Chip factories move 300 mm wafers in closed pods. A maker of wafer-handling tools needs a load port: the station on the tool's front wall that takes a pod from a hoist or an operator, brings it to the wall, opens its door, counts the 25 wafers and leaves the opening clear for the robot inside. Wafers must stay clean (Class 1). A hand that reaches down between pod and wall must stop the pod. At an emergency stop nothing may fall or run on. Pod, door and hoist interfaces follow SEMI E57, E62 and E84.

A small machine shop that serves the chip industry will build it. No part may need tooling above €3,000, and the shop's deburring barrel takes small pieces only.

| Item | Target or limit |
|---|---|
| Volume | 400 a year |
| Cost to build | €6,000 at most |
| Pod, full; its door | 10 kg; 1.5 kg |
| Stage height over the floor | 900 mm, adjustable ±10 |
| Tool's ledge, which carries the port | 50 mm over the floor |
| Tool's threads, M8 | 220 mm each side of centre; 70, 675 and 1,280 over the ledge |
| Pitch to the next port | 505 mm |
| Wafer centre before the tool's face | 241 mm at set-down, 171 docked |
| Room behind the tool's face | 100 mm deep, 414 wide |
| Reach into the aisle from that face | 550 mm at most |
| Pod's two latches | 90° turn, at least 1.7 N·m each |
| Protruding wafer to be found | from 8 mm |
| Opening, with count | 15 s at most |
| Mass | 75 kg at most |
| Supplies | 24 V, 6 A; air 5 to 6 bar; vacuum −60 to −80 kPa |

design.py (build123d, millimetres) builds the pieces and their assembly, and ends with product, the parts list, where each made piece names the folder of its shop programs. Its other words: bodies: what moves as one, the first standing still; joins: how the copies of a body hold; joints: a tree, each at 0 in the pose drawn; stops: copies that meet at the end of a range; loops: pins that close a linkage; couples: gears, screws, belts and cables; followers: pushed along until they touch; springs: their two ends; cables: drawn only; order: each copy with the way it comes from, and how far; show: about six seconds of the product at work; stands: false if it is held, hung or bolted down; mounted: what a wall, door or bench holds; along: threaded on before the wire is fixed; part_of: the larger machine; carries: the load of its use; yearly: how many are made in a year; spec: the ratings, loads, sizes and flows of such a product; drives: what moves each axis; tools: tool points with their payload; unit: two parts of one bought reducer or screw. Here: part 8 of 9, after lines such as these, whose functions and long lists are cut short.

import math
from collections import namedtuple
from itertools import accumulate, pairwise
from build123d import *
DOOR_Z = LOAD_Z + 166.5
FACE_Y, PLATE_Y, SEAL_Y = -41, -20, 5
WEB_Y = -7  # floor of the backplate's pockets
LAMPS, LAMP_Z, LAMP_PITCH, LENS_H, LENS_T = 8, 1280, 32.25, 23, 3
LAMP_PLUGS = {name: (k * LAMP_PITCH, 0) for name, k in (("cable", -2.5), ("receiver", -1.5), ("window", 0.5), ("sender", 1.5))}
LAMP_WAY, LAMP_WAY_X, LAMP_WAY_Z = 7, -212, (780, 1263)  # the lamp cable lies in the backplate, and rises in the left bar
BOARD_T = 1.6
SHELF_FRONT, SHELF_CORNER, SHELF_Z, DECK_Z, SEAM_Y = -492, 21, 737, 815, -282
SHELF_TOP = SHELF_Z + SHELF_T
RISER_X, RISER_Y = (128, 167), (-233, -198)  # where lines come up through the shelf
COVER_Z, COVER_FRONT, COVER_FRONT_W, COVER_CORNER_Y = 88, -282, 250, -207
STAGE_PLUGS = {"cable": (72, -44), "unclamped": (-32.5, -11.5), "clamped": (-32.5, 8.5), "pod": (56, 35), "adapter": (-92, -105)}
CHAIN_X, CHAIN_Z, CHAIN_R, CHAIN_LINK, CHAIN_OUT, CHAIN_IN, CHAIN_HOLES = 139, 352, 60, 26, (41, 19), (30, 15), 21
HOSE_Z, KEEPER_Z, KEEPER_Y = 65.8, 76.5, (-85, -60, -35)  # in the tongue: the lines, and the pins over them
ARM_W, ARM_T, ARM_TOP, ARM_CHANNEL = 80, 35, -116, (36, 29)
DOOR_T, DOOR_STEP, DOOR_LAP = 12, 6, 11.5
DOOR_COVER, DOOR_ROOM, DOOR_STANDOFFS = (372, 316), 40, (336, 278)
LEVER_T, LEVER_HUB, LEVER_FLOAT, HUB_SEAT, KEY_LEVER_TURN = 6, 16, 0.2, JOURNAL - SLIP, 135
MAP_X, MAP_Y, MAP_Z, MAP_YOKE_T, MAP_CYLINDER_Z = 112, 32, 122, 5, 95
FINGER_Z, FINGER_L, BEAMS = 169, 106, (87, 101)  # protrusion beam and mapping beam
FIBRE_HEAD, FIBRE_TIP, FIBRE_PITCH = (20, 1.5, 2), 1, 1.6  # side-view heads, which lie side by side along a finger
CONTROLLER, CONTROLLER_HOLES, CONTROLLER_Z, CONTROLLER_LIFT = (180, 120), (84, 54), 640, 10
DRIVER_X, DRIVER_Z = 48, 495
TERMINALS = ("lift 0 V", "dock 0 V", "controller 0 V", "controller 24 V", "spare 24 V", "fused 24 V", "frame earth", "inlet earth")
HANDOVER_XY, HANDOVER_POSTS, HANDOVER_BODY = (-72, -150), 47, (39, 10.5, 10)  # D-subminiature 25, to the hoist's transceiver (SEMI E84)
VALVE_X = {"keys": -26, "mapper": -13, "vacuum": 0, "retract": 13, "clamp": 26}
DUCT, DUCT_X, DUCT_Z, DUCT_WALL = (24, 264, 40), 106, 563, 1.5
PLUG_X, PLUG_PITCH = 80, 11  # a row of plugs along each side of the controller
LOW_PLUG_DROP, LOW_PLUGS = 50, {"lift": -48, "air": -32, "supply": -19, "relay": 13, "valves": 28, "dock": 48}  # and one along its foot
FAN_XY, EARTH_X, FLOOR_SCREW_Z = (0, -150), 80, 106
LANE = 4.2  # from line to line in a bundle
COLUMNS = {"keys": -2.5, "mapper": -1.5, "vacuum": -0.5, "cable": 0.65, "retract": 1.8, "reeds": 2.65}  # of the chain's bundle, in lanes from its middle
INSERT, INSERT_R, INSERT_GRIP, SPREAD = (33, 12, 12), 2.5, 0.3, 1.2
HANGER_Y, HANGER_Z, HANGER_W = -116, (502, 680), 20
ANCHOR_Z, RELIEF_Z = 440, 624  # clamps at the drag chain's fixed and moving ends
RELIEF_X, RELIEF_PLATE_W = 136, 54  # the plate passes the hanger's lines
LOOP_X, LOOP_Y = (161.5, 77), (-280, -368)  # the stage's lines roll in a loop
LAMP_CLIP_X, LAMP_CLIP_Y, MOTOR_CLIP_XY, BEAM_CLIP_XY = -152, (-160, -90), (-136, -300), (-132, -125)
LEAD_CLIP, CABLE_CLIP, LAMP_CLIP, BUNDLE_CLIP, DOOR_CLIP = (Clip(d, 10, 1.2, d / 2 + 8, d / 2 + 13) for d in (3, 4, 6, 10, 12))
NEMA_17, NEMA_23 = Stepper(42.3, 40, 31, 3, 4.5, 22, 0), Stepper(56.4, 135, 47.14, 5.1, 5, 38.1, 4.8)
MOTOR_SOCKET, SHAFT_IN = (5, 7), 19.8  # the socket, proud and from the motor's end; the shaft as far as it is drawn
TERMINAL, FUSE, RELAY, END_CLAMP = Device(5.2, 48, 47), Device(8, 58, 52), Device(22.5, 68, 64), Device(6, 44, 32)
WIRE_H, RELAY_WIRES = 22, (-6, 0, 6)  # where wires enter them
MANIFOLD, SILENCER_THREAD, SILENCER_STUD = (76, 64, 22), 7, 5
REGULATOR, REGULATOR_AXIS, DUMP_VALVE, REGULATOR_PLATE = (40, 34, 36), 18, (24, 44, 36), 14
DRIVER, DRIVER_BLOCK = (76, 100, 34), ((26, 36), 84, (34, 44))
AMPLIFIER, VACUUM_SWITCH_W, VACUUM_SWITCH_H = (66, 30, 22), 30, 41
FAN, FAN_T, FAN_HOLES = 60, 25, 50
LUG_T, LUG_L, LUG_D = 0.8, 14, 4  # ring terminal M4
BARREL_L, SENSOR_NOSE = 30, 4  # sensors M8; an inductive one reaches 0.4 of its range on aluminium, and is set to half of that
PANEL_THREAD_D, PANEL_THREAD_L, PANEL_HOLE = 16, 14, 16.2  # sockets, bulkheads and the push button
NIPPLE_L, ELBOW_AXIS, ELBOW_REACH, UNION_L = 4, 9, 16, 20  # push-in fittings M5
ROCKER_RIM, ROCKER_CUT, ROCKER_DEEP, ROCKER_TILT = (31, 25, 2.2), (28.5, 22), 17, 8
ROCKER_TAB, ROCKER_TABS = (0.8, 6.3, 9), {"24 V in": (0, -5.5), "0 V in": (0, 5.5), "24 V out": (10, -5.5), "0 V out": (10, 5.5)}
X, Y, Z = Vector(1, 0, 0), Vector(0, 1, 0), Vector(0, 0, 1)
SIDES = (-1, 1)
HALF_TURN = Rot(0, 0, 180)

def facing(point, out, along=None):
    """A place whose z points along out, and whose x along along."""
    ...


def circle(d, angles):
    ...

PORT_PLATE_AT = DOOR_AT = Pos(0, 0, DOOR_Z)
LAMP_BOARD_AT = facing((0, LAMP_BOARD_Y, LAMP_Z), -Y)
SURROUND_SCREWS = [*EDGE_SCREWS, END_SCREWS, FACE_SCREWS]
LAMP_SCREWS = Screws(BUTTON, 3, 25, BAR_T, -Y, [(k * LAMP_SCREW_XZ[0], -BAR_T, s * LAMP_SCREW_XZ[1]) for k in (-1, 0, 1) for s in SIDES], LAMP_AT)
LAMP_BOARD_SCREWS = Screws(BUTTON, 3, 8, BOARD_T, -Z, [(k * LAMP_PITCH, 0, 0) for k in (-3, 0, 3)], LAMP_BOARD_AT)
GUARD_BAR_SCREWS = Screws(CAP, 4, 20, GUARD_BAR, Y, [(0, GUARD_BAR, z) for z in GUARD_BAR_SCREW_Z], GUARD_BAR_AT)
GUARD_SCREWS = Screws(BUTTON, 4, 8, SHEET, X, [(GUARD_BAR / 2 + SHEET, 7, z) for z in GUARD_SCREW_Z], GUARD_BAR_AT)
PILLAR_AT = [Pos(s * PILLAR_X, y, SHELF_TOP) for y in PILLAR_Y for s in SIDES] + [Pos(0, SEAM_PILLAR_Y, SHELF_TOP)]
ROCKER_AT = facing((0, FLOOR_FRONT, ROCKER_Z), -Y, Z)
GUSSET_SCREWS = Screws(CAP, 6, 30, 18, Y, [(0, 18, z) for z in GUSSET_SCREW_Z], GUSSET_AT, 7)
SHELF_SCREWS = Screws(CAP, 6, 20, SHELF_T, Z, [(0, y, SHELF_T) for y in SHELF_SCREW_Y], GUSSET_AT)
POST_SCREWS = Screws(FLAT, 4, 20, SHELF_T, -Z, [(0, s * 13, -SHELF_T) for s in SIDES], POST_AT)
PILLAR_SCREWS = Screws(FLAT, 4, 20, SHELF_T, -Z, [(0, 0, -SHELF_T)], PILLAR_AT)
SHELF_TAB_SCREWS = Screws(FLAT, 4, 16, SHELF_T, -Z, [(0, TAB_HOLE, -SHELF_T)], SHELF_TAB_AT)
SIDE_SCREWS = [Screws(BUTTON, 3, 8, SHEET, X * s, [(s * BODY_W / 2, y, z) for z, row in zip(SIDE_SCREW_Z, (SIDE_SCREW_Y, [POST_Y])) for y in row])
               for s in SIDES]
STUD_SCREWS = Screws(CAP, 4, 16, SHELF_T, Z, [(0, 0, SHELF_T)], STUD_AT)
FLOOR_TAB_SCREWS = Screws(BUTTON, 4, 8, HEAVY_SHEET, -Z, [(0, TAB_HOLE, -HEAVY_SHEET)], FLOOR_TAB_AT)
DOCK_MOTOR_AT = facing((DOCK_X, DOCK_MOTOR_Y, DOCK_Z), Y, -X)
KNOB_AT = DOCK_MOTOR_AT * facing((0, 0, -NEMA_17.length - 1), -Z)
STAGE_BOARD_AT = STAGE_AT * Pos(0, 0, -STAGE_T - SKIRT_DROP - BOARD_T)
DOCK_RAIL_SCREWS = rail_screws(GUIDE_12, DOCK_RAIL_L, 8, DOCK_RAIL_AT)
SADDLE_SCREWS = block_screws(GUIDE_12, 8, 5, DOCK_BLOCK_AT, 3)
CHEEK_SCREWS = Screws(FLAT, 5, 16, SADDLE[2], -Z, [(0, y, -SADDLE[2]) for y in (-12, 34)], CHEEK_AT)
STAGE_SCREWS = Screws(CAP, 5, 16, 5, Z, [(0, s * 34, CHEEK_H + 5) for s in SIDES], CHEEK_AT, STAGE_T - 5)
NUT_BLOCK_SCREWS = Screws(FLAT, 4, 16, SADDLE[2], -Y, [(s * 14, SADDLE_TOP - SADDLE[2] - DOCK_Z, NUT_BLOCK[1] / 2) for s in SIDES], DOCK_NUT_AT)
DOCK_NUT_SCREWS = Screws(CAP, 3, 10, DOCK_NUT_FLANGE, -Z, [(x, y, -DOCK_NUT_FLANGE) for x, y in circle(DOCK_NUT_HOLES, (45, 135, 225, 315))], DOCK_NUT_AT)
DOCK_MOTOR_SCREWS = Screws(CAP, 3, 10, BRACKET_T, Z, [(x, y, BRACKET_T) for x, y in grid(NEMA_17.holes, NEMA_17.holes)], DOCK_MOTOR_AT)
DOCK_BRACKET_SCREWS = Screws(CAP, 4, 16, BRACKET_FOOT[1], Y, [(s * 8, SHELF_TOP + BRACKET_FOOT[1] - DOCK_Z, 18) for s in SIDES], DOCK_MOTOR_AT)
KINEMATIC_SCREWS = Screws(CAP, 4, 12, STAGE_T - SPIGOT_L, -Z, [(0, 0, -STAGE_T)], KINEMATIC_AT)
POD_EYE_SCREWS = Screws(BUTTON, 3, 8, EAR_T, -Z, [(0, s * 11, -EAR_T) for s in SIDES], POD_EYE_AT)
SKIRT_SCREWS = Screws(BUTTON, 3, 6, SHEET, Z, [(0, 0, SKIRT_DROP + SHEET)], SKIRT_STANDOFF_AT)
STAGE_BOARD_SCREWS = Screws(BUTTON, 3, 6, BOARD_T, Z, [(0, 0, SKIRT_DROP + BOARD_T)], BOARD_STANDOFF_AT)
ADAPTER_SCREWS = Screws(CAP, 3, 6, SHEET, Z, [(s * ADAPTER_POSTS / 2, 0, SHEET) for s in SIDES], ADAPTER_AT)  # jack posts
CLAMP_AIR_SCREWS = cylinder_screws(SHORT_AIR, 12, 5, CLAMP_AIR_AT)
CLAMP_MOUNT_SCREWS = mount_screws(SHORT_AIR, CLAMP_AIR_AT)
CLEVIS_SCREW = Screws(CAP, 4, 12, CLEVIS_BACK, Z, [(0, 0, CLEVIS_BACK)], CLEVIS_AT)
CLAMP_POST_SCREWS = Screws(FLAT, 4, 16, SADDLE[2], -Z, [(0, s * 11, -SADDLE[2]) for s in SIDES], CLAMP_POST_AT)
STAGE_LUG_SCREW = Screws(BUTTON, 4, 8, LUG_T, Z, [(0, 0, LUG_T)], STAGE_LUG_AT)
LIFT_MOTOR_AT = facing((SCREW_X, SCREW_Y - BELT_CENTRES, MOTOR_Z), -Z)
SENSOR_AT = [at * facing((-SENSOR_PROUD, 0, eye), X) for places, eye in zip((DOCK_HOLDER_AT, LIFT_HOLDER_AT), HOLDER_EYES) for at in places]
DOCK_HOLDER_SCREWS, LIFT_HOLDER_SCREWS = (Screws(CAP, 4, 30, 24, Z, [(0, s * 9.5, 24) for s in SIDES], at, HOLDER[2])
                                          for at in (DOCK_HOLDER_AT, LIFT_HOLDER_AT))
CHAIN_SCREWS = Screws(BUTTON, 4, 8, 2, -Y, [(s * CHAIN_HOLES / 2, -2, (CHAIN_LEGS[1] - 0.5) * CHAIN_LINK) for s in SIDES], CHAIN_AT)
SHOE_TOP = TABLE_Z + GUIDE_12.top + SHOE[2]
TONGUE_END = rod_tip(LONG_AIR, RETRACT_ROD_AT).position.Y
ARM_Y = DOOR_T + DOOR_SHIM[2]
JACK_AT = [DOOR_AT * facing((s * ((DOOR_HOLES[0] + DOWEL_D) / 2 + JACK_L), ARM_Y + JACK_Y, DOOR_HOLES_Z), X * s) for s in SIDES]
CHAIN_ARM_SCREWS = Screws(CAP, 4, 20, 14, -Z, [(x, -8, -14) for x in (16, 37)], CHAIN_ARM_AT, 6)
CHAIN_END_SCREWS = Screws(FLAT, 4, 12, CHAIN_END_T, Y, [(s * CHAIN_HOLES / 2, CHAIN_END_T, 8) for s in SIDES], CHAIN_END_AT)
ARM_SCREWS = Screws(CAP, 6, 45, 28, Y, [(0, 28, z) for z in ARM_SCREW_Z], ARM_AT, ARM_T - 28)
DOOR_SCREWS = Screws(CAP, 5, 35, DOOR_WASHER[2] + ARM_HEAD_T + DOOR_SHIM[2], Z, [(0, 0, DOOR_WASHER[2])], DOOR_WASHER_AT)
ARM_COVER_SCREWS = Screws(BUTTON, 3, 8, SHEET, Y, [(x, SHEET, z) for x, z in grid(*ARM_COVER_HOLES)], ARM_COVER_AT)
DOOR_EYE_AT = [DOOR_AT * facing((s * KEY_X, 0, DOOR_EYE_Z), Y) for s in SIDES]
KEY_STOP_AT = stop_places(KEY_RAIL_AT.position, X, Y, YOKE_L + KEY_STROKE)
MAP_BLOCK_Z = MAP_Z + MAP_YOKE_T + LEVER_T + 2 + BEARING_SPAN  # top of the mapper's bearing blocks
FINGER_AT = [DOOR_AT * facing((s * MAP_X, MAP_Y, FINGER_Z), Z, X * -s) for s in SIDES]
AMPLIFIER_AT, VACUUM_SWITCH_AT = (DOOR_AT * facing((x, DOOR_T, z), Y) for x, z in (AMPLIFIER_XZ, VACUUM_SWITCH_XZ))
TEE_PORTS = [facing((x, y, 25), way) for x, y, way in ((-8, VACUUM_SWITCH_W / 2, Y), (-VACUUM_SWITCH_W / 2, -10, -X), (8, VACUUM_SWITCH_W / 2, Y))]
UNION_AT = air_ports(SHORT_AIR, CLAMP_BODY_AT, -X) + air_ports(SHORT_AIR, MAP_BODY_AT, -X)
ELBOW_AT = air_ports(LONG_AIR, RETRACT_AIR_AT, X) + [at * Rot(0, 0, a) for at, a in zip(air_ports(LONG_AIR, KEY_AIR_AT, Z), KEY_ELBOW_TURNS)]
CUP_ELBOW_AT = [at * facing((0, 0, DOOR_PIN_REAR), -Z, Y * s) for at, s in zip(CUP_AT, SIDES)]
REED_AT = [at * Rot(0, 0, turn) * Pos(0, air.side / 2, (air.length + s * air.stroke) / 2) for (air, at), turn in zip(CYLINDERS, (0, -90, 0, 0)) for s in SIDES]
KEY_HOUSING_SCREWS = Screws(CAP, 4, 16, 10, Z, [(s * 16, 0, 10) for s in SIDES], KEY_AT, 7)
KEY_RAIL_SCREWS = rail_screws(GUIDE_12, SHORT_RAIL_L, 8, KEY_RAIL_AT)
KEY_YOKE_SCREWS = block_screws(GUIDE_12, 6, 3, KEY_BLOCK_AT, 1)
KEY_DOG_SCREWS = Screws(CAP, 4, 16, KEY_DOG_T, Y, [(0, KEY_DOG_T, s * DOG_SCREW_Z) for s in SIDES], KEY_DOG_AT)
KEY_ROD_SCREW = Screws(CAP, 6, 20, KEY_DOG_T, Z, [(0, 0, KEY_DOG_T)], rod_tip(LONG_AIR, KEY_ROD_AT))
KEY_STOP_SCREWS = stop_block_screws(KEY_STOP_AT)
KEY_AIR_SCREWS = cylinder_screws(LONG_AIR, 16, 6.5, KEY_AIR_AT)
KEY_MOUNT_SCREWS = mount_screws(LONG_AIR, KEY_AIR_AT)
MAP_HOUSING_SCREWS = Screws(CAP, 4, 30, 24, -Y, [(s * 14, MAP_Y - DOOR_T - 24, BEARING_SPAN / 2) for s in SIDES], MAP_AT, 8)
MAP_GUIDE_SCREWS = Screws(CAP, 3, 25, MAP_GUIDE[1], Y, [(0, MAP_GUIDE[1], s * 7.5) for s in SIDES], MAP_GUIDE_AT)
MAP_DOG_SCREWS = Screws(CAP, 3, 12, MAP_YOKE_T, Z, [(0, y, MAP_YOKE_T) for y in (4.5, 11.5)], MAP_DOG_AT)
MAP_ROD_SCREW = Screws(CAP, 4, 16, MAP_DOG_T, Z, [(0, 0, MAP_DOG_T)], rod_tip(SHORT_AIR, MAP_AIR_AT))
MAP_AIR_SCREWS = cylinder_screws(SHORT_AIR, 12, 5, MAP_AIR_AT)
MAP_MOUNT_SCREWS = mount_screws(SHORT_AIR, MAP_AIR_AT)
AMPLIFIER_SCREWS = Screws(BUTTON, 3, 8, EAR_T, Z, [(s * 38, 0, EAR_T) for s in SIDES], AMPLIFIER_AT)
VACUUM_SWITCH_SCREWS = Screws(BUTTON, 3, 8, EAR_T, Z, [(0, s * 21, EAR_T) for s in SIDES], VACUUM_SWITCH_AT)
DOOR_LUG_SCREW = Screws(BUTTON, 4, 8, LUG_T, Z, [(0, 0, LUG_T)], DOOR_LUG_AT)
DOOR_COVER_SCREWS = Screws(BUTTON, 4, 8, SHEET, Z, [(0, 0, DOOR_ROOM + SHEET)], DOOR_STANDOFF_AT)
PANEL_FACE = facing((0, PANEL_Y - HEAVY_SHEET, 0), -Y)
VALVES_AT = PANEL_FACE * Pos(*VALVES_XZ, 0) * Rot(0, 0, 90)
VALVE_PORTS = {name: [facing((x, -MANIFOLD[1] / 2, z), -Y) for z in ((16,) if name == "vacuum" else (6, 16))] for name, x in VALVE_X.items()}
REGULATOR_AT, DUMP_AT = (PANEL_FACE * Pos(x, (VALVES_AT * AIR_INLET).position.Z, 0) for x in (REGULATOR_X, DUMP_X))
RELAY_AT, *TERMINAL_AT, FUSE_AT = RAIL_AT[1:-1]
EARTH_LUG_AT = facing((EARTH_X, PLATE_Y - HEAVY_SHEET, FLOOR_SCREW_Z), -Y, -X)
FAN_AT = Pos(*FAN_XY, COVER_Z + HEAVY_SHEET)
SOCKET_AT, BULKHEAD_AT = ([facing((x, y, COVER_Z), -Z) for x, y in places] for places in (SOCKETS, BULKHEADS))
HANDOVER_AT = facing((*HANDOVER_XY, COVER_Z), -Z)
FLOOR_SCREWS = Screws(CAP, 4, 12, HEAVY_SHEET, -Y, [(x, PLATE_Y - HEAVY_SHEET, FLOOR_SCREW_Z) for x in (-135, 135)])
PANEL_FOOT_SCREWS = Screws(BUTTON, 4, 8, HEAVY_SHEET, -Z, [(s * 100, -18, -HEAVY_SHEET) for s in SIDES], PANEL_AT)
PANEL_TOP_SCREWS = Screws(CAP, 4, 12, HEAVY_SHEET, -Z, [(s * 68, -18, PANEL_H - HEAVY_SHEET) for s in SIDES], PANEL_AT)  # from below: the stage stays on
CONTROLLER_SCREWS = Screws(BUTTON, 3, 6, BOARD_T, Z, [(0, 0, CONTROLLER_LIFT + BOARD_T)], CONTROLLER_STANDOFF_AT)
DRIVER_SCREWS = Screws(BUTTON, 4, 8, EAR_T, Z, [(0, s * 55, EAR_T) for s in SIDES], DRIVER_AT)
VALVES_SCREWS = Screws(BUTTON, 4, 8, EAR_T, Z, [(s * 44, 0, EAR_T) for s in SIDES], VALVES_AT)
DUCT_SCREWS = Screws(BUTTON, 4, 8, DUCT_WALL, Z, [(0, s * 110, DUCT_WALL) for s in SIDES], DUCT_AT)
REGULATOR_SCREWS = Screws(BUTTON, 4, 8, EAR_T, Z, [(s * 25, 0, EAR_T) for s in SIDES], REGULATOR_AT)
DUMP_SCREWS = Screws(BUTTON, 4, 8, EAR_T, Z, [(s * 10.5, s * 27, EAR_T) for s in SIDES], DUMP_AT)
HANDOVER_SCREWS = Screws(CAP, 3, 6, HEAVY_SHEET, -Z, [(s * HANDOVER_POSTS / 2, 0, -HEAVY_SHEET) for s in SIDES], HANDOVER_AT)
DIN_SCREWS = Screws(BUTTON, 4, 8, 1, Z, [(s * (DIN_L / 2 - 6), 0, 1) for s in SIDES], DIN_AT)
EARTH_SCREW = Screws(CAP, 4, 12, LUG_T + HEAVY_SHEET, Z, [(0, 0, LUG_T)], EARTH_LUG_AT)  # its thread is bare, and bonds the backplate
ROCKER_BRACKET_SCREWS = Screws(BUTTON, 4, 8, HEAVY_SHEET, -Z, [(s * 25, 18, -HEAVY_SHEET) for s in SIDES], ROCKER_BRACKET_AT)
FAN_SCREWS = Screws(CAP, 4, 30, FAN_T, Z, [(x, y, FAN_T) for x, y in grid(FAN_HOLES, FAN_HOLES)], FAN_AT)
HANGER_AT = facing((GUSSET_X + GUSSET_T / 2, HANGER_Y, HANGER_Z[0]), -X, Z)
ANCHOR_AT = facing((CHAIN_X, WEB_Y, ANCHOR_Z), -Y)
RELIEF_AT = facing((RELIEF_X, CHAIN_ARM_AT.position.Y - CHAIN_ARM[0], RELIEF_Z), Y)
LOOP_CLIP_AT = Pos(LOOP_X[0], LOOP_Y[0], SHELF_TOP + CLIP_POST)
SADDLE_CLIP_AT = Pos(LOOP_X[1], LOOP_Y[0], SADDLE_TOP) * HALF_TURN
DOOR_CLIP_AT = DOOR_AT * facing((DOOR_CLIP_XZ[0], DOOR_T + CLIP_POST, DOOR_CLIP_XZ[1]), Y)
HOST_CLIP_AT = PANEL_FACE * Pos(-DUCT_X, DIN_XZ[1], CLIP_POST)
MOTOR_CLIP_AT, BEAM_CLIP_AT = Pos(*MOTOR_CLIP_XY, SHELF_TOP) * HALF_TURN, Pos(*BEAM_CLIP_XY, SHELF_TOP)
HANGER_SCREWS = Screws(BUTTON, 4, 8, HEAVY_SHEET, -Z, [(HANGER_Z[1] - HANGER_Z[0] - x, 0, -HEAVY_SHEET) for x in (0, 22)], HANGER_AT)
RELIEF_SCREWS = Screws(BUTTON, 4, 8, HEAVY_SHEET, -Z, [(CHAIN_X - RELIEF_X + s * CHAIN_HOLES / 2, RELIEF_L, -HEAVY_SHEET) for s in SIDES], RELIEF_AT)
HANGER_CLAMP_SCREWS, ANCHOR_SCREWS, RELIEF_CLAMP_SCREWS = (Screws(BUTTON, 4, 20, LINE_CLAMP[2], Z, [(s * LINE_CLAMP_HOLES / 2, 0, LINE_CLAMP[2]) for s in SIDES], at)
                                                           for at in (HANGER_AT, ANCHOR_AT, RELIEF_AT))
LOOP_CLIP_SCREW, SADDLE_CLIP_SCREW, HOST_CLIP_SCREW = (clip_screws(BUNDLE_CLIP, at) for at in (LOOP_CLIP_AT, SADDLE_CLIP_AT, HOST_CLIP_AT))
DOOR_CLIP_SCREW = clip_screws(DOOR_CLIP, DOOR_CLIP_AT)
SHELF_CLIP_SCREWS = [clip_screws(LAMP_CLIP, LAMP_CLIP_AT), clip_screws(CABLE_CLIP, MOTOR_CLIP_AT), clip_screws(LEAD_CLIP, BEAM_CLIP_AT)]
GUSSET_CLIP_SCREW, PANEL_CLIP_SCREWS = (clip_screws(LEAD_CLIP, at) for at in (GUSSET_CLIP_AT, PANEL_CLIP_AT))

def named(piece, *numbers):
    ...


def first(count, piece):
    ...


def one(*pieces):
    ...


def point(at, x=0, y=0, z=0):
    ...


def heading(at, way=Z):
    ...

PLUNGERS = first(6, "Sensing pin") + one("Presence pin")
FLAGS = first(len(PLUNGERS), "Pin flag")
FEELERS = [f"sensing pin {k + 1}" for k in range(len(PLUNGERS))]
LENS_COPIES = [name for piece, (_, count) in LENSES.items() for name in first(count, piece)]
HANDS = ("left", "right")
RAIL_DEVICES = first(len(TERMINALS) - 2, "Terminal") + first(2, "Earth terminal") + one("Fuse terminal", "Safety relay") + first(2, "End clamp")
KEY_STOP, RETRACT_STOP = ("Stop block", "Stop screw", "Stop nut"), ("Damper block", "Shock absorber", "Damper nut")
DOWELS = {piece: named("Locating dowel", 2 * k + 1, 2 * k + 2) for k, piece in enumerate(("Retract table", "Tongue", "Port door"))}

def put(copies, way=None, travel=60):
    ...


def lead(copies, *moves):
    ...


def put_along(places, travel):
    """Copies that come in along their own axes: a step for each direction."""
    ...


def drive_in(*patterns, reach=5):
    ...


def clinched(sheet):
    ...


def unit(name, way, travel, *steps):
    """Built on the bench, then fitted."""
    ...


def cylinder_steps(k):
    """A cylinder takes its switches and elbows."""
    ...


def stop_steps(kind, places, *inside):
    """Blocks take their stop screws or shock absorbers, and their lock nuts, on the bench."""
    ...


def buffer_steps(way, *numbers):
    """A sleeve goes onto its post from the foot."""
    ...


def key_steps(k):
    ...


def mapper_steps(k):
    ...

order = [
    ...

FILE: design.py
    put("Line insert-2", -Y), put("Line clamp-2", -Y), *drive_in(ANCHOR_SCREWS), put("Drag chain-1", -Y, 120), *drive_in(CHAIN_SCREWS),
    *unit("chain arm", -Y, 120, put("Chain arm-1"), put("Chain bracket-1", Y), *drive_in(CHAIN_END_SCREWS)), *drive_in(CHAIN_ARM_SCREWS),
    *unit("strain relief", -Y, 60, *clinched("Relief plate"), put("Line insert-1", Y), put("Line clamp-1", Y), *drive_in(RELIEF_CLAMP_SCREWS)),
    *drive_in(RELIEF_SCREWS),

    *unit("door", Y, 100,
          put("Port door-1"), put(first(2, "Suction cup"), -Y), put(first(2, "Door pin"), -Y),
          put(first(2, "Vacuum elbow") + first(2, "Door sensor") + first(4, "Door standoff") + DOWELS["Port door"] + ["Earth lug-3"], Y), *drive_in(DOOR_LUG_SCREW),
          put("Short rail-3", Y), *drive_in(KEY_RAIL_SCREWS), lead("Short rail block-5", X * -45, Y * 60), lead("Short rail block-6", X * 95, Y * 60),
          put("Key yoke-1", Y), *drive_in(KEY_YOKE_SCREWS), *stop_steps(KEY_STOP, KEY_STOP_AT), *drive_in(KEY_STOP_SCREWS),
          *(step for k, hand in enumerate(HANDS) for step in unit(f"{hand} key", Y, 80, *key_steps(k))), *drive_in(KEY_HOUSING_SCREWS),
          *unit("key cylinder", Y, 60, *cylinder_steps(2), put("Key cylinder mount-1", -X),
                *drive_in(KEY_AIR_SCREWS), *unit("key dog", X, 60, put("Key dog-1"), put(first(2, "Dog dowel"), -Y, 20)), *drive_in(KEY_ROD_SCREW)),
          *drive_in(KEY_DOG_SCREWS, KEY_MOUNT_SCREWS),
          *unit("mapper cylinder", Y, 60,
                *cylinder_steps(3), put("Short cylinder mount-2", X),
                *drive_in(MAP_AIR_SCREWS), put("Mapper dog-1", -X), *drive_in(MAP_ROD_SCREW), put("Mapper yoke-1", Z), *drive_in(MAP_DOG_SCREWS)),
          *drive_in(MAP_MOUNT_SCREWS), put(first(2, "Yoke guide"), Y), *drive_in(MAP_GUIDE_SCREWS),
          *(step for k, hand in enumerate(HANDS) for step in unit(f"{hand} mapper shaft", Z, 80, *mapper_steps(k + 2))), *drive_in(MAP_HOUSING_SCREWS),
          put(first(2, "Mapper finger"), Z), put("Finger set screw-1", -X, 20), put("Finger set screw-2", X, 20), *(put(head, Z) for head in first(4, "Fibre head")),
          put("Clip standoff-2", Y), put("Door clip-1", Y), *drive_in(DOOR_CLIP_SCREW),
          put(one("Fibre amplifier", "Vacuum switch"), Y), *drive_in(AMPLIFIER_SCREWS, VACUUM_SWITCH_SCREWS),
          put(first(4, "Door shim"), Y), put("Door arm-1", Y), put(first(4, "Door washer"), Y), *drive_in(DOOR_SCREWS),
          *put_along(dict(zip(first(2, "Jack screw"), JACK_AT)), 15)),
    *drive_in(ARM_SCREWS), put("Arm cover-1", Y), *drive_in(ARM_COVER_SCREWS), put("Door cover-1", Y), *drive_in(DOOR_COVER_SCREWS),

    *unit("right gusset", -Y, 200,
          put("Gusset-2"), *unit("hanger", X, 60, *clinched("Line hanger")), *drive_in(HANGER_SCREWS), put("Line insert-3", -X),
          put(["Line clamp-3", "Lead clip-2"], -X), *drive_in(HANGER_CLAMP_SCREWS, GUSSET_CLIP_SCREW)),
    put(one("Gusset", "Shelf dowel"), -Y), *drive_in(GUSSET_SCREWS),
    *unit("shelf", -Y, 220,
          put("Shelf plate-1"), put(first(2, "Rail dowel") + first(2, "Multicore clip") + one("Cable clip", "Lead clip", "Clip standoff"), Z),
          put("Bundle clip-2", Z), *drive_in(*SHELF_CLIP_SCREWS, LOOP_CLIP_SCREW),
          put(first(2, "Shelf post") + first(len(PILLAR_AT), "Deck pillar") + first(2, "Dock rail") + first(2, "Sensor holder"), Z), *buffer_steps(Z, 1, 2),
          *drive_in(POST_SCREWS, PILLAR_SCREWS, DOCK_RAIL_SCREWS, DOCK_HOLDER_SCREWS), put(first(2, "End sensor"), X, 80),
          lead(named("Dock block", 3, 4), Y * 150, Z * 80), lead(named("Dock block", 1, 2), Y * 50, Z * 80)),
    *drive_in(SHELF_SCREWS),
    *unit("controls", -Y, 300,
          *clinched("Control panel"), put(first(6, "Controller standoff") + first(2, "Motor driver") + first(2, "Wiring duct"), -Y),
          put(one("Valve terminal", "Filter regulator", "Dump valve", "DIN rail"), -Y), put("Silencer-1", Z, 10), put("Controller board-1", -Y),
          *drive_in(CONTROLLER_SCREWS, DRIVER_SCREWS, VALVES_SCREWS, DUCT_SCREWS, REGULATOR_SCREWS, DUMP_SCREWS, DIN_SCREWS),
          *(put(device, -Y) for device in RAIL_DEVICES),
          put(first(2, "Terminal bridge") + ["Clip standoff-3"], -Y), put("Bundle clip-3", -Y), *drive_in(HOST_CLIP_SCREW),
          put(named("Lead clip", 3, 4), Y), *drive_in(PANEL_CLIP_SCREWS), *unit("floor", -Z, 60, *clinched("Floor plate")),
          *drive_in(PANEL_FOOT_SCREWS), put("Exhaust fan-1", Z), *drive_in(FAN_SCREWS),
          *unit("power switch", -Y, 60, *clinched("Rocker bracket"), put(one("Power switch", "Power rocker"), -Y)), *drive_in(ROCKER_BRACKET_SCREWS),
          put(one("Power inlet", "Handover socket") + first(2, "Signal socket") + first(2, "Bulkhead union"), -Z),
          put(first(5, "Panel nut"), Z), *drive_in(HANDOVER_SCREWS)),
    *drive_in(FLOOR_SCREWS, reach=260), *drive_in(PANEL_TOP_SCREWS), put(first(2, "Cover stud"), -Z, 20), *drive_in(STUD_SCREWS),
    *(lead(copy, Y * -70, X * 200) for copy in one("Earth lug") + EARTH_SCREW.names),
    *unit("dock drive", Z, 100,
          put("Dock saddle-1"), put("Bundle clip-1", Z), *drive_in(SADDLE_CLIP_SCREW),
          *unit("clamp cylinder", Z, 60,
                *cylinder_steps(0), put("Short cylinder mount-1", -Y),
                *drive_in(CLAMP_AIR_SCREWS), put("Clevis-1", Y), *drive_in(CLEVIS_SCREW), put("Clevis bush-1", Y), put("Clevis pin-1", X)),
          *drive_in(CLAMP_MOUNT_SCREWS),
          *unit("hook", Z, 60,
                put("Clamp hook-1"), put("Hook bush-1", -X), put("Hook bush-2", X), put("Hook pivot-1", X), put("Clamp post-1", -X), put("Clamp post-2", X)),
          *drive_in(CLAMP_POST_SCREWS), put(first(2, "Stage cheek") + one("Nut block"), Z), put(first(2, "Stage dowel"), Z, 20),
          *drive_in(CHEEK_SCREWS, NUT_BLOCK_SCREWS), put("Dock nut-1", -Y), *drive_in(DOCK_NUT_SCREWS), put("Earth lug-2", -X, 20), *drive_in(STAGE_LUG_SCREW),
          *unit("dock motor", -Y, 60, put(one("Dock motor", "Dock screw")), put("Dock bracket-1", Y, 170), *drive_in(DOCK_MOTOR_SCREWS),
                put("Dock knob-1", -Y, 30), put("Knob set screw-1", heading(KNOB_AT, X), 20))),
    *drive_in(SADDLE_SCREWS, DOCK_BRACKET_SCREWS),

    *unit("lamps", -Y, 60, put("Lamp housing-1"), *(put(copy, -Y, 20) for copy in LENS_COPIES), put("Lamp board-1", Y), *drive_in(LAMP_BOARD_SCREWS)),
    *drive_in(LAMP_SCREWS),
    put("Surround-1", -Y, 500), *drive_in(*SURROUND_SCREWS),
    put(one("Left shelf cover", "Right shelf cover"), Z, 150),
    *unit("stage", Z, 80,
          put("Stage plate-1"), put(first(3, "Pin shim"), Z), put(first(3, "Kinematic pin"), Z), *drive_in(KINEMATIC_SCREWS),
          *(step for name, pin, flag in zip(FEELERS, PLUNGERS, FLAGS) for step in unit(name, -Z, 60, put(pin), put(flag, -Z, 20))),
          put(first(7, "Pin spring"), -Z), put(first(7, "Pin cup"), -Z),
          put(one("Pod sensor") + first(8, "Stage standoff"), -Z),
          *drive_in(POD_EYE_SCREWS), put("Stage board-1", -Z), *drive_in(STAGE_BOARD_SCREWS),
          *unit("skirt", -Z, 60, put("Stage skirt-1"), lead("Adapter socket-1", Y * 10, Z * 30), *drive_in(ADAPTER_SCREWS)), *drive_in(SKIRT_SCREWS)),
    *drive_in(STAGE_SCREWS),
    *unit("front shelf cover", -Y, 220,
          put("Front shelf cover-1"), put(first(2, "Shelf tab"), -Z), put(one("Push button", "Button cap"), Z), put("Button nut-1", -Z, 90)),
    *drive_in(SHELF_TAB_SCREWS, *SIDE_SCREWS),
    *unit("lower cover", -Y, 500, put("Lower cover-1"), put(first(2, "Cover fork"), Z), put(first(4, "Cover tab"), -Z)),
    *drive_in(FLOOR_TAB_SCREWS),
    put(first(2, "Guard bar"), Y), *drive_in(GUARD_BAR_SCREWS), put("Rear guard-1", Y, 120), *drive_in(GUARD_SCREWS),
    put(first(2, "Side seal"), Y), put(first(2, "End seal"), Y),
]


# ---- Lines
Stock = namedtuple("Stock", "d bend finish")
TUBE, FEED, FIBRE = Stock(4, 40, "blue plastic"), Stock(6, 60, "blue plastic"), Stock(1, 10, "black plastic")
CABLE, LEAD, MOVING, MOVING_LEAD = Stock(4, 16, "grey rubber"), Stock(2.5, 9, "black rubber"), Stock(4, 40, "black rubber"), Stock(2.5, 40, "black rubber")
PLUS, MINUS, EARTH = (Stock(2.5, 10, f"{colour} plastic") for colour in ("red", "dark blue", "green"))
MULTICORE, MOVING_MULTICORE, MOVING_EARTH = Stock(6, 18, "grey rubber"), MOVING._replace(d=6), EARTH._replace(bend=40)  # 12 x 0.14 mm2; 1.5 mm2
POLES = ((MINUS, "0 V"), (PLUS, "24 V"))
PANEL_FRONT = PANEL_FACE.position.Y
BOARD_Y = PANEL_FRONT - CONTROLLER_LIFT - BOARD_T
SIGNAL_Y, LOGIC_Y, POWER_Y = BOARD_Y - 13, (-238, -241), (-245, -249)  # layers of wires before the panel; pairs are 0 V and 24 V
MOTOR_CABLE_Y = -243.5  # in the left duct
GAP_Z = (336, 410, 552)  # wires rise between regulator and valves, and then between the drivers
DUCT_ENDS = (DUCT_Z - DUCT[1] / 2 - 20, DUCT_Z + DUCT[1] / 2 + 14)
WINDOW_Z = 150  # lines pass the panel's window here
SHELF_RUN_Z, OVER_TONGUE_Z = SHELF_TOP + 9, (700, 718, 724)  # the door's bundle, retract tubes, retract leads
RISE_Y, HEADER_X, FLOOR_RUN_Z = -45, 160, COVER_Z + 10
DOOR_RUN_Y = DOOR_T + DOOR_ROOM - 5  # leads cross the door's works under its cover
LOOP_LANES = circle(5.8, (-45, 225, 45, 135))  # in a clip: two tubes, cable, earth wire
DOOR_LANES = [*circle(7.9, (135, 72, 9, 196)), (0.4, -3)]  # in the door's clip: three tubes, earth wire, cable
LOOP_TUBE, LOOP_CABLE, LOOP_EARTH = (line._replace(bend=45) for line in (TUBE, MOVING, EARTH))  # half circles from clip to clip
SPARE_X, SPARE_Y, SPARE_Z = -30, (-260, -232), 803  # the stage cable's spare length lies over the clamp cylinder
ARM_COLUMN = -0.8  # the middle of the four that go on to the door


def run(line, *stops):
    """A line through corners, each bent as gently as its legs allow. A name gives the body of the corners after it, or lays them in the chain."""
    body, on, p = "frame", [], []
    for stop in stops:
        if isinstance(stop, str):
            body = stop
        else:
            on.append(body)
            p.append(Vector(stop))
    ways = [(b - a).normalized() for a, b in pairwise(p)]
    turns = [0, *(math.tan(math.radians(a.get_angle(b) / 2)) for a, b in pairwise(ways)), 0]
    marks = [(on[0], p[0], ways[0])]
    for k in range(1, len(p) - 1):
        bend = CHAIN_R if on[k] == "chain" else line.bend
        radius = min(bend, *((p[j + 1] - p[j]).length / max(turns[j] + turns[j + 1], 0.01) for j in (k - 1, k)))
        marks += [(on[k], p[k] + way * s * radius * turns[k], way) for s, way in zip(SIDES, ways[k - 1:k + 1])]
    marks.append((on[-1], p[-1], ways[-1]))
    marks = [mark for mark, after in pairwise(marks) if (after[1] - mark[1]).length > 0.2] + marks[-1:]
    return {"d": line.d, "finish": line.finish,
            "through": [["frame" if name == "chain" else name, point(Pos(at)), heading(Pos(), way)] for name, at, way in marks]}


def twin(starts, apart, *corners):
    """Two thin cores side by side, from their terminals to one plug."""
    return [run(core._replace(d=1.2), *start, *(Vector(at) + Vector(apart) * s / 2 for at in corners)) for core, start, s in zip((PLUS, MINUS), starts, SIDES)]


def leave(at, leg):
    """From a port or terminal, straight out along its z."""
    return [point(at), point(at, z=leg)]


def enter(at, leg):
    return leave(at, leg)[::-1]


def held(at, clip, *along, lane=(0, 0)):
    """Corners on a line through a clip."""
    return [point(at, lane[0], y, clip.band + clip.d / 2 + lane[1]) for y in along]


def in_door(*corners):
    return [point(DOOR_AT, *corner) for corner in corners]


def end_at(at, way, reach, aside=(0, 0, 0)):
    """Where a line leaves the piece that stands at `at`."""
    return at * facing(Vector(aside) + way * reach, way)


def motor_socket(motor, at):
    return end_at(at, -X, motor.side / 2 + MOTOR_SOCKET[0], Z * (MOTOR_SOCKET[1] - motor.length))


def driver_terminal(side, end, aside):
    return facing((side * (DRIVER_X - sum(DRIVER_BLOCK[0]) / 2), POWER_Y[aside], DRIVER_Z + end * DRIVER_BLOCK[1] / 2), Z * end)


def junction(x, side):
    return end_at(AMPLIFIER_AT, Y * -side, AMPLIFIER[1] / 2, (x, 0, AMPLIFIER[2] - 5))


UNDER, OVER = ({name: end_at(at, Y * s, size.high / 2, Z * WIRE_H) for name, at, size in (
    *((name, at, TERMINAL) for name, at in zip(TERMINALS, TERMINAL_AT)), ("fuse", FUSE_AT, FUSE),
    *((name, RELAY_AT * Pos(x, 0, 0), RELAY) for name, x in zip(("lift 24 V", "relay", "dock 24 V"), RELAY_WIRES)))} for s in SIDES)
ROCKER_ENDS = {name: end_at(ROCKER_AT, -Z, ROCKER_DEEP + ROCKER_TAB[2], xy) for name, xy in ROCKER_TABS.items()}
INLET_ENDS = {name: end_at(SOCKET_AT[0], -Z, PANEL_THREAD_L, X * x) for name, x in (("0 V in", -4), ("24 V in", 0), ("earth", 4))}
ELBOW_ENDS, CUP_ENDS = ([end_at(at, X, ELBOW_REACH, Z * ELBOW_AXIS) for at in places] for places in (ELBOW_AT, CUP_ELBOW_AT))
UNION_ENDS = [end_at(at, Z, UNION_L) for at in UNION_AT]
SENSOR_ENDS, DOOR_EYE_ENDS = ([end_at(at, Z, BARREL_L) for at in places] for places in (SENSOR_AT, DOOR_EYE_AT))
REED_ENDS = [end_at(at, Y, 0) for at in REED_AT]
TEE_ENDS = [VACUUM_SWITCH_AT * port for port in TEE_PORTS]
LAMP_ENDS = {name: end_at(LAMP_BOARD_AT, -Z, 0, xy) for name, xy in LAMP_PLUGS.items()}


def side_plug(side, k, out=0):
    """From a plug of the controller into the duct, and along it: the lower four run down, the others up. A thick cable stands further out."""
    lane, z = k - 4 if k > 3 else 3 - k, CONTROLLER_Z + (k - 4) * PLUG_PITCH
    y = held(HOST_CLIP_AT, BUNDLE_CLIP, 0)[0][1] + LANE * (0.5 - lane // 2) - out
    start, x = (side * x for x in ((PLUG_X - 2.5, DUCT_X + 7.5) if out else (PLUG_X, DUCT_X + (-1) ** lane * LANE / 2)))
    return [(start, BOARD_Y, z), (start, y, z), (x, y, z), (x, y, DUCT_ENDS[k > 3])]


def low_plug(name, x, y=SIGNAL_Y, pin=0):
    """From a plug at the controller's foot, and down at x."""
    start, z = LOW_PLUGS[name] + pin, CONTROLLER_Z - LOW_PLUG_DROP
    return [(start, BOARD_Y, z), (start, y, z), (x, y, GAP_Z[2])]


def to_gap(terminal, x, y):
    """From the top of a terminal forward into its layer, and over to x."""
    start = leave(OVER[terminal], 6)
    return [*start, (start[1][0], y, start[1][2] + 13), (x, y, GAP_Z[0])]


def to_floor(k, x):
    """On from the left duct through its clip, to the panel's window."""
    *way, (lane_x, y, _) = side_plug(-1, k)
    below = HOST_CLIP_AT.position.Z - 20 + (lane_x + DUCT_X)
    return [*way, (lane_x, y, below), (x, y, WINDOW_Z + 30), (x, y, WINDOW_Z)]


def to_shelf(side, k, x, y, z, out=0):
    """On from a duct, and up through the shelf plate."""
    *way, (lane_x, lane_y, top) = side_plug(side, k, out)
    top += 0 if out else 2 * (DUCT_X - abs(lane_x)) + 5 * (k > 6)
    return [*way, (lane_x, lane_y, top), (x, y, top + 10), (x, y, z)]


def up_left_bar():
    x, (rear, fore), (low, high) = LAMP_WAY_X, (PLATE_Y - s * LAMP_WAY / 2 for s in SIDES), LAMP_WAY_Z
    return [(LAMP_CLIP_X, RISE_Y, low), (LAMP_CLIP_X, rear, low), (x, rear, low), (x, rear, low + 22), (x, fore, low + 42),
            (x, fore, high), (x + 27, fore, high), (-HEADER_X, rear, LAMP_Z)]


def from_valve(name, k, x):
    """Out of a valve, to the right of the panel."""
    port = VALVES_AT * VALVE_PORTS[name][k]
    return leave(port, x - port.position.X)


def to_stage(k):
    """A loop that rolls on the shelf as the stage docks, from clip to clip."""
    reach = LOOP_Y[0] - LOOP_Y[1] + LOOP_LANES[k][0]
    return [*held(LOOP_CLIP_AT, BUNDLE_CLIP, 12, -reach, lane=LOOP_LANES[k]), "stage", *held(SADDLE_CLIP_AT, BUNDLE_CLIP, reach, -6, lane=LOOP_LANES[k])]


def spare_loop():
    """Lets the stage be lifted 200 before its plug is drawn."""
    return [*((LOOP_X[1] - 2, SPARE_Y[0], z) for z in (778, SPARE_Z)), *((SPARE_X, y, SPARE_Z) for y in SPARE_Y)]


def earth_wire(terminal, x, y):
    """From the top of its terminal forward, and over to x."""
    start = to_gap(terminal, x, y)[:-1]
    return [*start, (x, *start[-1][1:])]


def lug_end(at):
    return end_at(at, X, LUG_L, Z * (LUG_D / 2 + 0.1))


def clamp_tube(k):
    (x, _, z), *_, (end_x, _, _) = loop = to_stage(k)
    start, union = from_valve("clamp", k, x), UNION_ENDS[k]
    return run(LOOP_TUBE, *start, (x, start[0][1], z), *loop, *enter(union, end_x - union.position.X))


def clamp_lead(k, name):
    start, plug = REED_ENDS[k], STAGE_BOARD_AT * Pos(STAGE_PLUGS[name])
    (x, y, top), out = plug.position, start.position.Y
    z = top - 22 + 4 * k
    return run(LEAD, "stage", *leave(start, 12), (x - 12, out, z), (x - 45, out, z), (x - 45, y, z), (x, y, z), (x, y, top))


# A bundle's stations: its middle, and the steps from column to column and from row to row. It spreads in the clamps, and where it twists.
HANGER_X, ANCHOR_Y, RELIEF_Y = (point(at, z=INSERT[2] / 2)[axis] for at, axis in ((HANGER_AT, 0), (ANCHOR_AT, 1), (RELIEF_AT, 1)))
FIXED_Y = WEB_Y - CHAIN_OUT[1] / 2
MOVING_Y, GROOVE_Z, CHANNEL_Y = FIXED_Y - 2 * CHAIN_R, SHOE_TOP + HOSE_Z, ARM_Y + ARM_T - ARM_CHANNEL[1] + 9
CHAIN_WAY = [
    ((HANGER_X, HANGER_Y - 55, HANGER_Z[0]), (0, -0.8, SPREAD), X * SPREAD),
    ((HANGER_X, HANGER_Y + 12, HANGER_Z[0]), Z * SPREAD, X * SPREAD),
    ((HANGER_X, HANGER_Y + 34, HANGER_Z[0]), (0.6, 0.2, 1.1), (1.1, 0.3, -0.6)),
    ((CHAIN_X, ANCHOR_Y - 1, HANGER_Z[0] + 4), (1.3, 0, 0.6), (0, -1.3, -1.3)),
    *(((CHAIN_X, ANCHOR_Y, ANCHOR_Z + z), X * SPREAD, Y * -SPREAD) for z in (10, -14)),
    ((CHAIN_X, FIXED_Y, ANCHOR_Z - 32), X, (0, -1, 0.15)),
    "chain",
    *(((CHAIN_X, FIXED_Y - CHAIN_R * (1 - u), CHAIN_Z + CHAIN_R * v), X, (0, -u, -v)) for u, v in circle(2 / math.cos(math.radians(30)), (-30, -90, -150))),
    "carriage",
    ((CHAIN_X, MOVING_Y, RELIEF_Z - 57), X, (0, 1, 0.4)),
    *(((RELIEF_X, RELIEF_Y, RELIEF_Z + z), X * SPREAD, Y * SPREAD) for z in (-21, 13)),
]
ARM_WAY = [
    ((RELIEF_X - 1.5 * LANE, RELIEF_Y - 9, OVER_TONGUE_Z[0]), (1.1, 0.2, 1.1), (-0.2, 1.1, 0)),
    "door",
    ((0, TONGUE_END - 26, OVER_TONGUE_Z[0]), (-0.2, 0.2, 1.15), (1, 1.5, 0)),
    ((0, KEEPER_Y[0] - 13, GROOVE_Z), (0, 0.2, 1), X),
    ((0, CHANNEL_Y, GROOVE_Z), Z - Y, X),
]
ARM_MOUTH = ((0, CHANNEL_Y, DOOR_Z + ARM_TOP), -Y, (1, 0, -1.25))


def bundled(stations, column, row):
    return [s if isinstance(s, str) else Vector(s[0]) + (Vector(s[1]) * column + Vector(s[2]) * (row - 0.5)) * LANE for s in stations]


def to_carriage(name, row, *heights):
    """Through the hanger's clamp, through the drag chain between its two clamps, and straight on to those heights."""
    return bundled(CHAIN_WAY + [((RELIEF_X, RELIEF_Y, z), X * SPREAD, Y * SPREAD) for z in heights], COLUMNS[name], row)


def to_door(name, row, lane=None):
    """On through the tongue and up the arm; with a lane, through the clip that holds it clear of the key yoke."""
    return to_carriage(name, row) + bundled(ARM_WAY, COLUMNS[name] - ARM_COLUMN, row) + (
        [] if lane is None else bundled([ARM_MOUTH], COLUMNS[name] - ARM_COLUMN, row) + held(DOOR_CLIP_AT, DOOR_CLIP, 28, -28, lane=DOOR_LANES[lane]))


def tube(valve, k, way, *rest):
    return run(TUBE, *from_valve(valve, k, way[0].X), *way, *rest)


def chain_cable(line, k, join, way, *rest, out=0):
    """From the right duct, joining the tubes from the inside."""
    *start, (x, y, z) = side_plug(1, k, out)
    drop = 7 if out else DUCT_X - x
    return run(line, *start, (x, y, z - drop), (DUCT_X + 40 + drop - out, y + 24 + 2 * out, z - drop), way[0] + join, *way, *rest)


def fibre(hand, k):
    """From the heel of its head along a finger's groove, in a loop over its hub, and down beside its shaft."""
    s, at, aside = SIDES[hand], FINGER_AT[hand], FIBRE_PITCH * (k - 0.5)
    end = junction(s * 4 + 1.5 * aside - 8, 1)
    on_finger = [point(at, x, s * aside, z) for x, z in ((BEAMS[k] + FIBRE_TIP - FIBRE_HEAD[0], LEVER_T - 1), (26, LEVER_T - 1), (8, LEVER_T + 7 + aside))]
    low = MAP_BLOCK_Z + 2.2 - aside
    down = [(s * (MAP_X + 9 + 2 * aside), MAP_Y - 11, z) for z in (FINGER_Z + 14 + aside, low)] + [(s * 80, MAP_Y - 9 + 2 * aside, low)]
    over = [(s * 66, DOOR_RUN_Y + aside, MAP_Z + 13), (end.position.X, DOOR_RUN_Y + aside, MAP_CYLINDER_Z + 10)]
    return run(FIBRE, f"{HANDS[hand]} finger", *on_finger, "door", *in_door(*down, *over), *enter(end, 22))


def lift_cable(line, start, k):
    """Phases, encoder and brake: down the left duct, and side by side round the panel's edge to the motor."""
    x, z = 6 * k - 172, DUCT_ENDS[0] + 6 * k
    return run(line, *start, (*start[-1][:2], z), (-135, start[-1][1], z), (x, -195, z), (x, -130, 370),
               *enter(motor_socket(NEMA_23, LIFT_MOTOR_AT * Pos(0, 5 * (1 - k), 0)), 22))


# Supplies, all from the tool, under the floor plate:
#   24 V DC, 6 A at most: power inlet, two-pole rocker, fuse T 6.3 A, bridged terminals.
#   Earth: terminals, which bond the rail and the panel; from them a wire each to backplate, stage and door. Bare threads and seats pass it on:
#   from the cheek to the stage plate and its pins, and from the backplate to shelf, bars and covers.
#   Clean dry air, 5 to 6 bar, 10 l/min: bulkhead 1, filter regulator set to 5 bar, soft-start dump valve, valve terminal; spent air leaves by the fan.
#   Regulator plates give the keys 4 bar (2 N m each at the least), the retract cylinder 2.5 (the door shuts with 122 N) and the clamp 3 (166 N at most).
#   Vacuum, -60 to -80 kPa: bulkhead 2, valve terminal, vacuum switch, both door pins.
# Loads, their drives or inputs, and their lines:
#   The tool's emergency stop loop (socket 2, over the controller) feeds the coils of the safety relay, the dump valve and the four cylinders' valves.
#   When it opens, the relay cuts both drivers, the supply is vented and the valves spring to their closed middles: all four cylinders stop, and the air
#   shut in them holds them; a valve's manual override frees one. The brake holds the lift, the screw the dock, and the vacuum, which stays on, the pod's door.
#   Lift motor 3 A, with encoder and brake (on without current): left driver, three cables. Dock motor 0.6 A: right driver.
#   Controller 1 A, with six valves 5 W, fan 2 W and lamp board 3 W. Host: socket 1. Hoist's transceiver, 24 V 0.1 A: handover socket.
#   Inputs on leads of their own: button, four end sensors, two retract reed switches, receiver of the window beam.
#   The dump valve's lead brings its pressure switch: under 4.5 bar the controller stops every axis.
#   Lamp cable: lamp board, with both ends of the obstacle beam and the sender of the window beam.
#   Stage cable, in the rolling loop: stage board with seven light gates, pod sensor, two clamp reed switches, adapter socket.
#   Door cable, in the drag chain: fibre amplifier, with two door sensors, four reed switches and the vacuum switch on its junction.
# The stage cable and the leads of the button, the clamp's switches and the window beam's sender lie in a loop, so that stage, cover and lamp housing
# come off to be unplugged. The lines to the valves and sockets are sleeved looms of wires 0.8 across.
supply_wires = [
    *(run(line, *leave(INLET_ENDS[name], rise), (INLET_ENDS[name].position.X, LOGIC_Y[0], point(INLET_ENDS[name], z=rise)[2]), *enter(ROCKER_ENDS[name], 16))
      for line, name, rise in ((PLUS, "24 V in", 66), (MINUS, "0 V in", 58))),
    run(EARTH, *leave(INLET_ENDS["earth"], 84), *enter(UNDER["inlet earth"], 46)),
    run(EARTH, *leave(UNDER["frame earth"], 40), (70, -195, 196), (70, -150, FLOOR_RUN_Z), *enter(lug_end(EARTH_LUG_AT), 16)),
    run(PLUS, *leave(ROCKER_ENDS["24 V out"], 10), point(UNDER["fuse"], 0, 16, 23), *enter(UNDER["fuse"], 8)),
    run(MINUS, *leave(ROCKER_ENDS["0 V out"], 18), *enter(UNDER["lift 0 V"], 22)),
    run(PLUS, *leave(OVER["fuse"], 10), *enter(OVER["fused 24 V"], 15)),
    *(run(PLUS, *leave(UNDER[f"{source} 24 V"], 17), (x, PANEL_FRONT - 6, z), *enter(UNDER[f"{axis} 24 V"], 8))
      for source, axis, x, z in (("controller", "dock", 17, 212), ("spare", "lift", 12, 205))),
    *(run(line, *to_gap(f"{axis} {pole}", s * RELAY_WIRES[2], POWER_Y[k]), (s * RELAY_WIRES[2], POWER_Y[k], GAP_Z[1]), *enter(driver_terminal(s, -1, k), 20))
      for k, (line, pole) in enumerate(POLES) for s, axis in zip(SIDES, ("lift", "dock"))),
    *(run(line, *to_gap(f"controller {pole}", pin - 4, LOGIC_Y[k]), *low_plug("supply", pin - 4, LOGIC_Y[k], pin)[::-1])
      for (k, (line, pole)), pin in zip(enumerate(POLES), (-1.75, 1.75))),
]
panel_cables = [
    run(LEAD, *low_plug("air", -4), (-4, SIGNAL_Y, GAP_Z[1] + 20), *enter(end_at(DUMP_AT, Y, DUMP_VALVE[1] / 2, Z * (PANEL_FRONT - SIGNAL_Y)), 12)),
    run(LEAD, *low_plug("relay", 0), *enter(OVER["relay"], 30)),
    run(CABLE, *low_plug("valves", 5), (5, SIGNAL_Y, GAP_Z[1] + 20), *enter(end_at(VALVES_AT, X, VALVE_X["clamp"] + 5, (0, 20, MANIFOLD[2] + REGULATOR_PLATE + 5)), 16)),
    *(run(LEAD, *low_plug(name, LOW_PLUGS[name])[:2], (LOW_PLUGS[name], SIGNAL_Y, DRIVER_Z + DRIVER[1] / 2)) for name in ("lift", "dock")),
    lift_cable(CABLE, [*leave(driver_terminal(-1, 1, 0), 15), (-DUCT_X, MOTOR_CABLE_Y, DUCT_Z - PLUG_PITCH)], 0),
    *(lift_cable(line, [(x, y, DUCT_Z - (k + 3) * PLUG_PITCH) for x in (-DRIVER_X - DRIVER[0] / 2, -DUCT_X)], k)
      for line, y, k in ((CABLE, -226, 1), (LEAD, -221, 2))),
    run(CABLE, *leave(driver_terminal(1, 1, 0), 37), *((-DUCT_X - 3, MOTOR_CABLE_Y, z) for z in (DUCT_Z + PLUG_PITCH, DUCT_ENDS[1] + 3)),
        *((MOTOR_CLIP_XY[0], RISER_Y[0] + 5, z) for z in (SHELF_Z - 19, SHELF_TOP + 18)),
        *held(MOTOR_CLIP_AT, CABLE_CLIP, -25, 25), *enter(motor_socket(NEMA_17, DOCK_MOTOR_AT * HALF_TURN), 60)),
    *(run(CABLE, *to_floor(k, at.position.X), *enter(end_at(at, -Z, deep), WINDOW_Z - COVER_Z - deep))
      for at, deep, k in ((SOCKET_AT[1], PANEL_THREAD_L, 3), (HANDOVER_AT, HANDOVER_BODY[2], 2), (SOCKET_AT[2], PANEL_THREAD_L, 1))),
    *twin([leave(end_at(FAN_AT, -X, FAN / 2, (0, s, FAN_T - 7 + s)), 10 + s) for s in SIDES], (-2, 2, 2),
          (-FAN / 2 - 10, FAN_XY[1], WINDOW_Z), *to_floor(0, -FAN / 2 - 10)[::-1]),
]
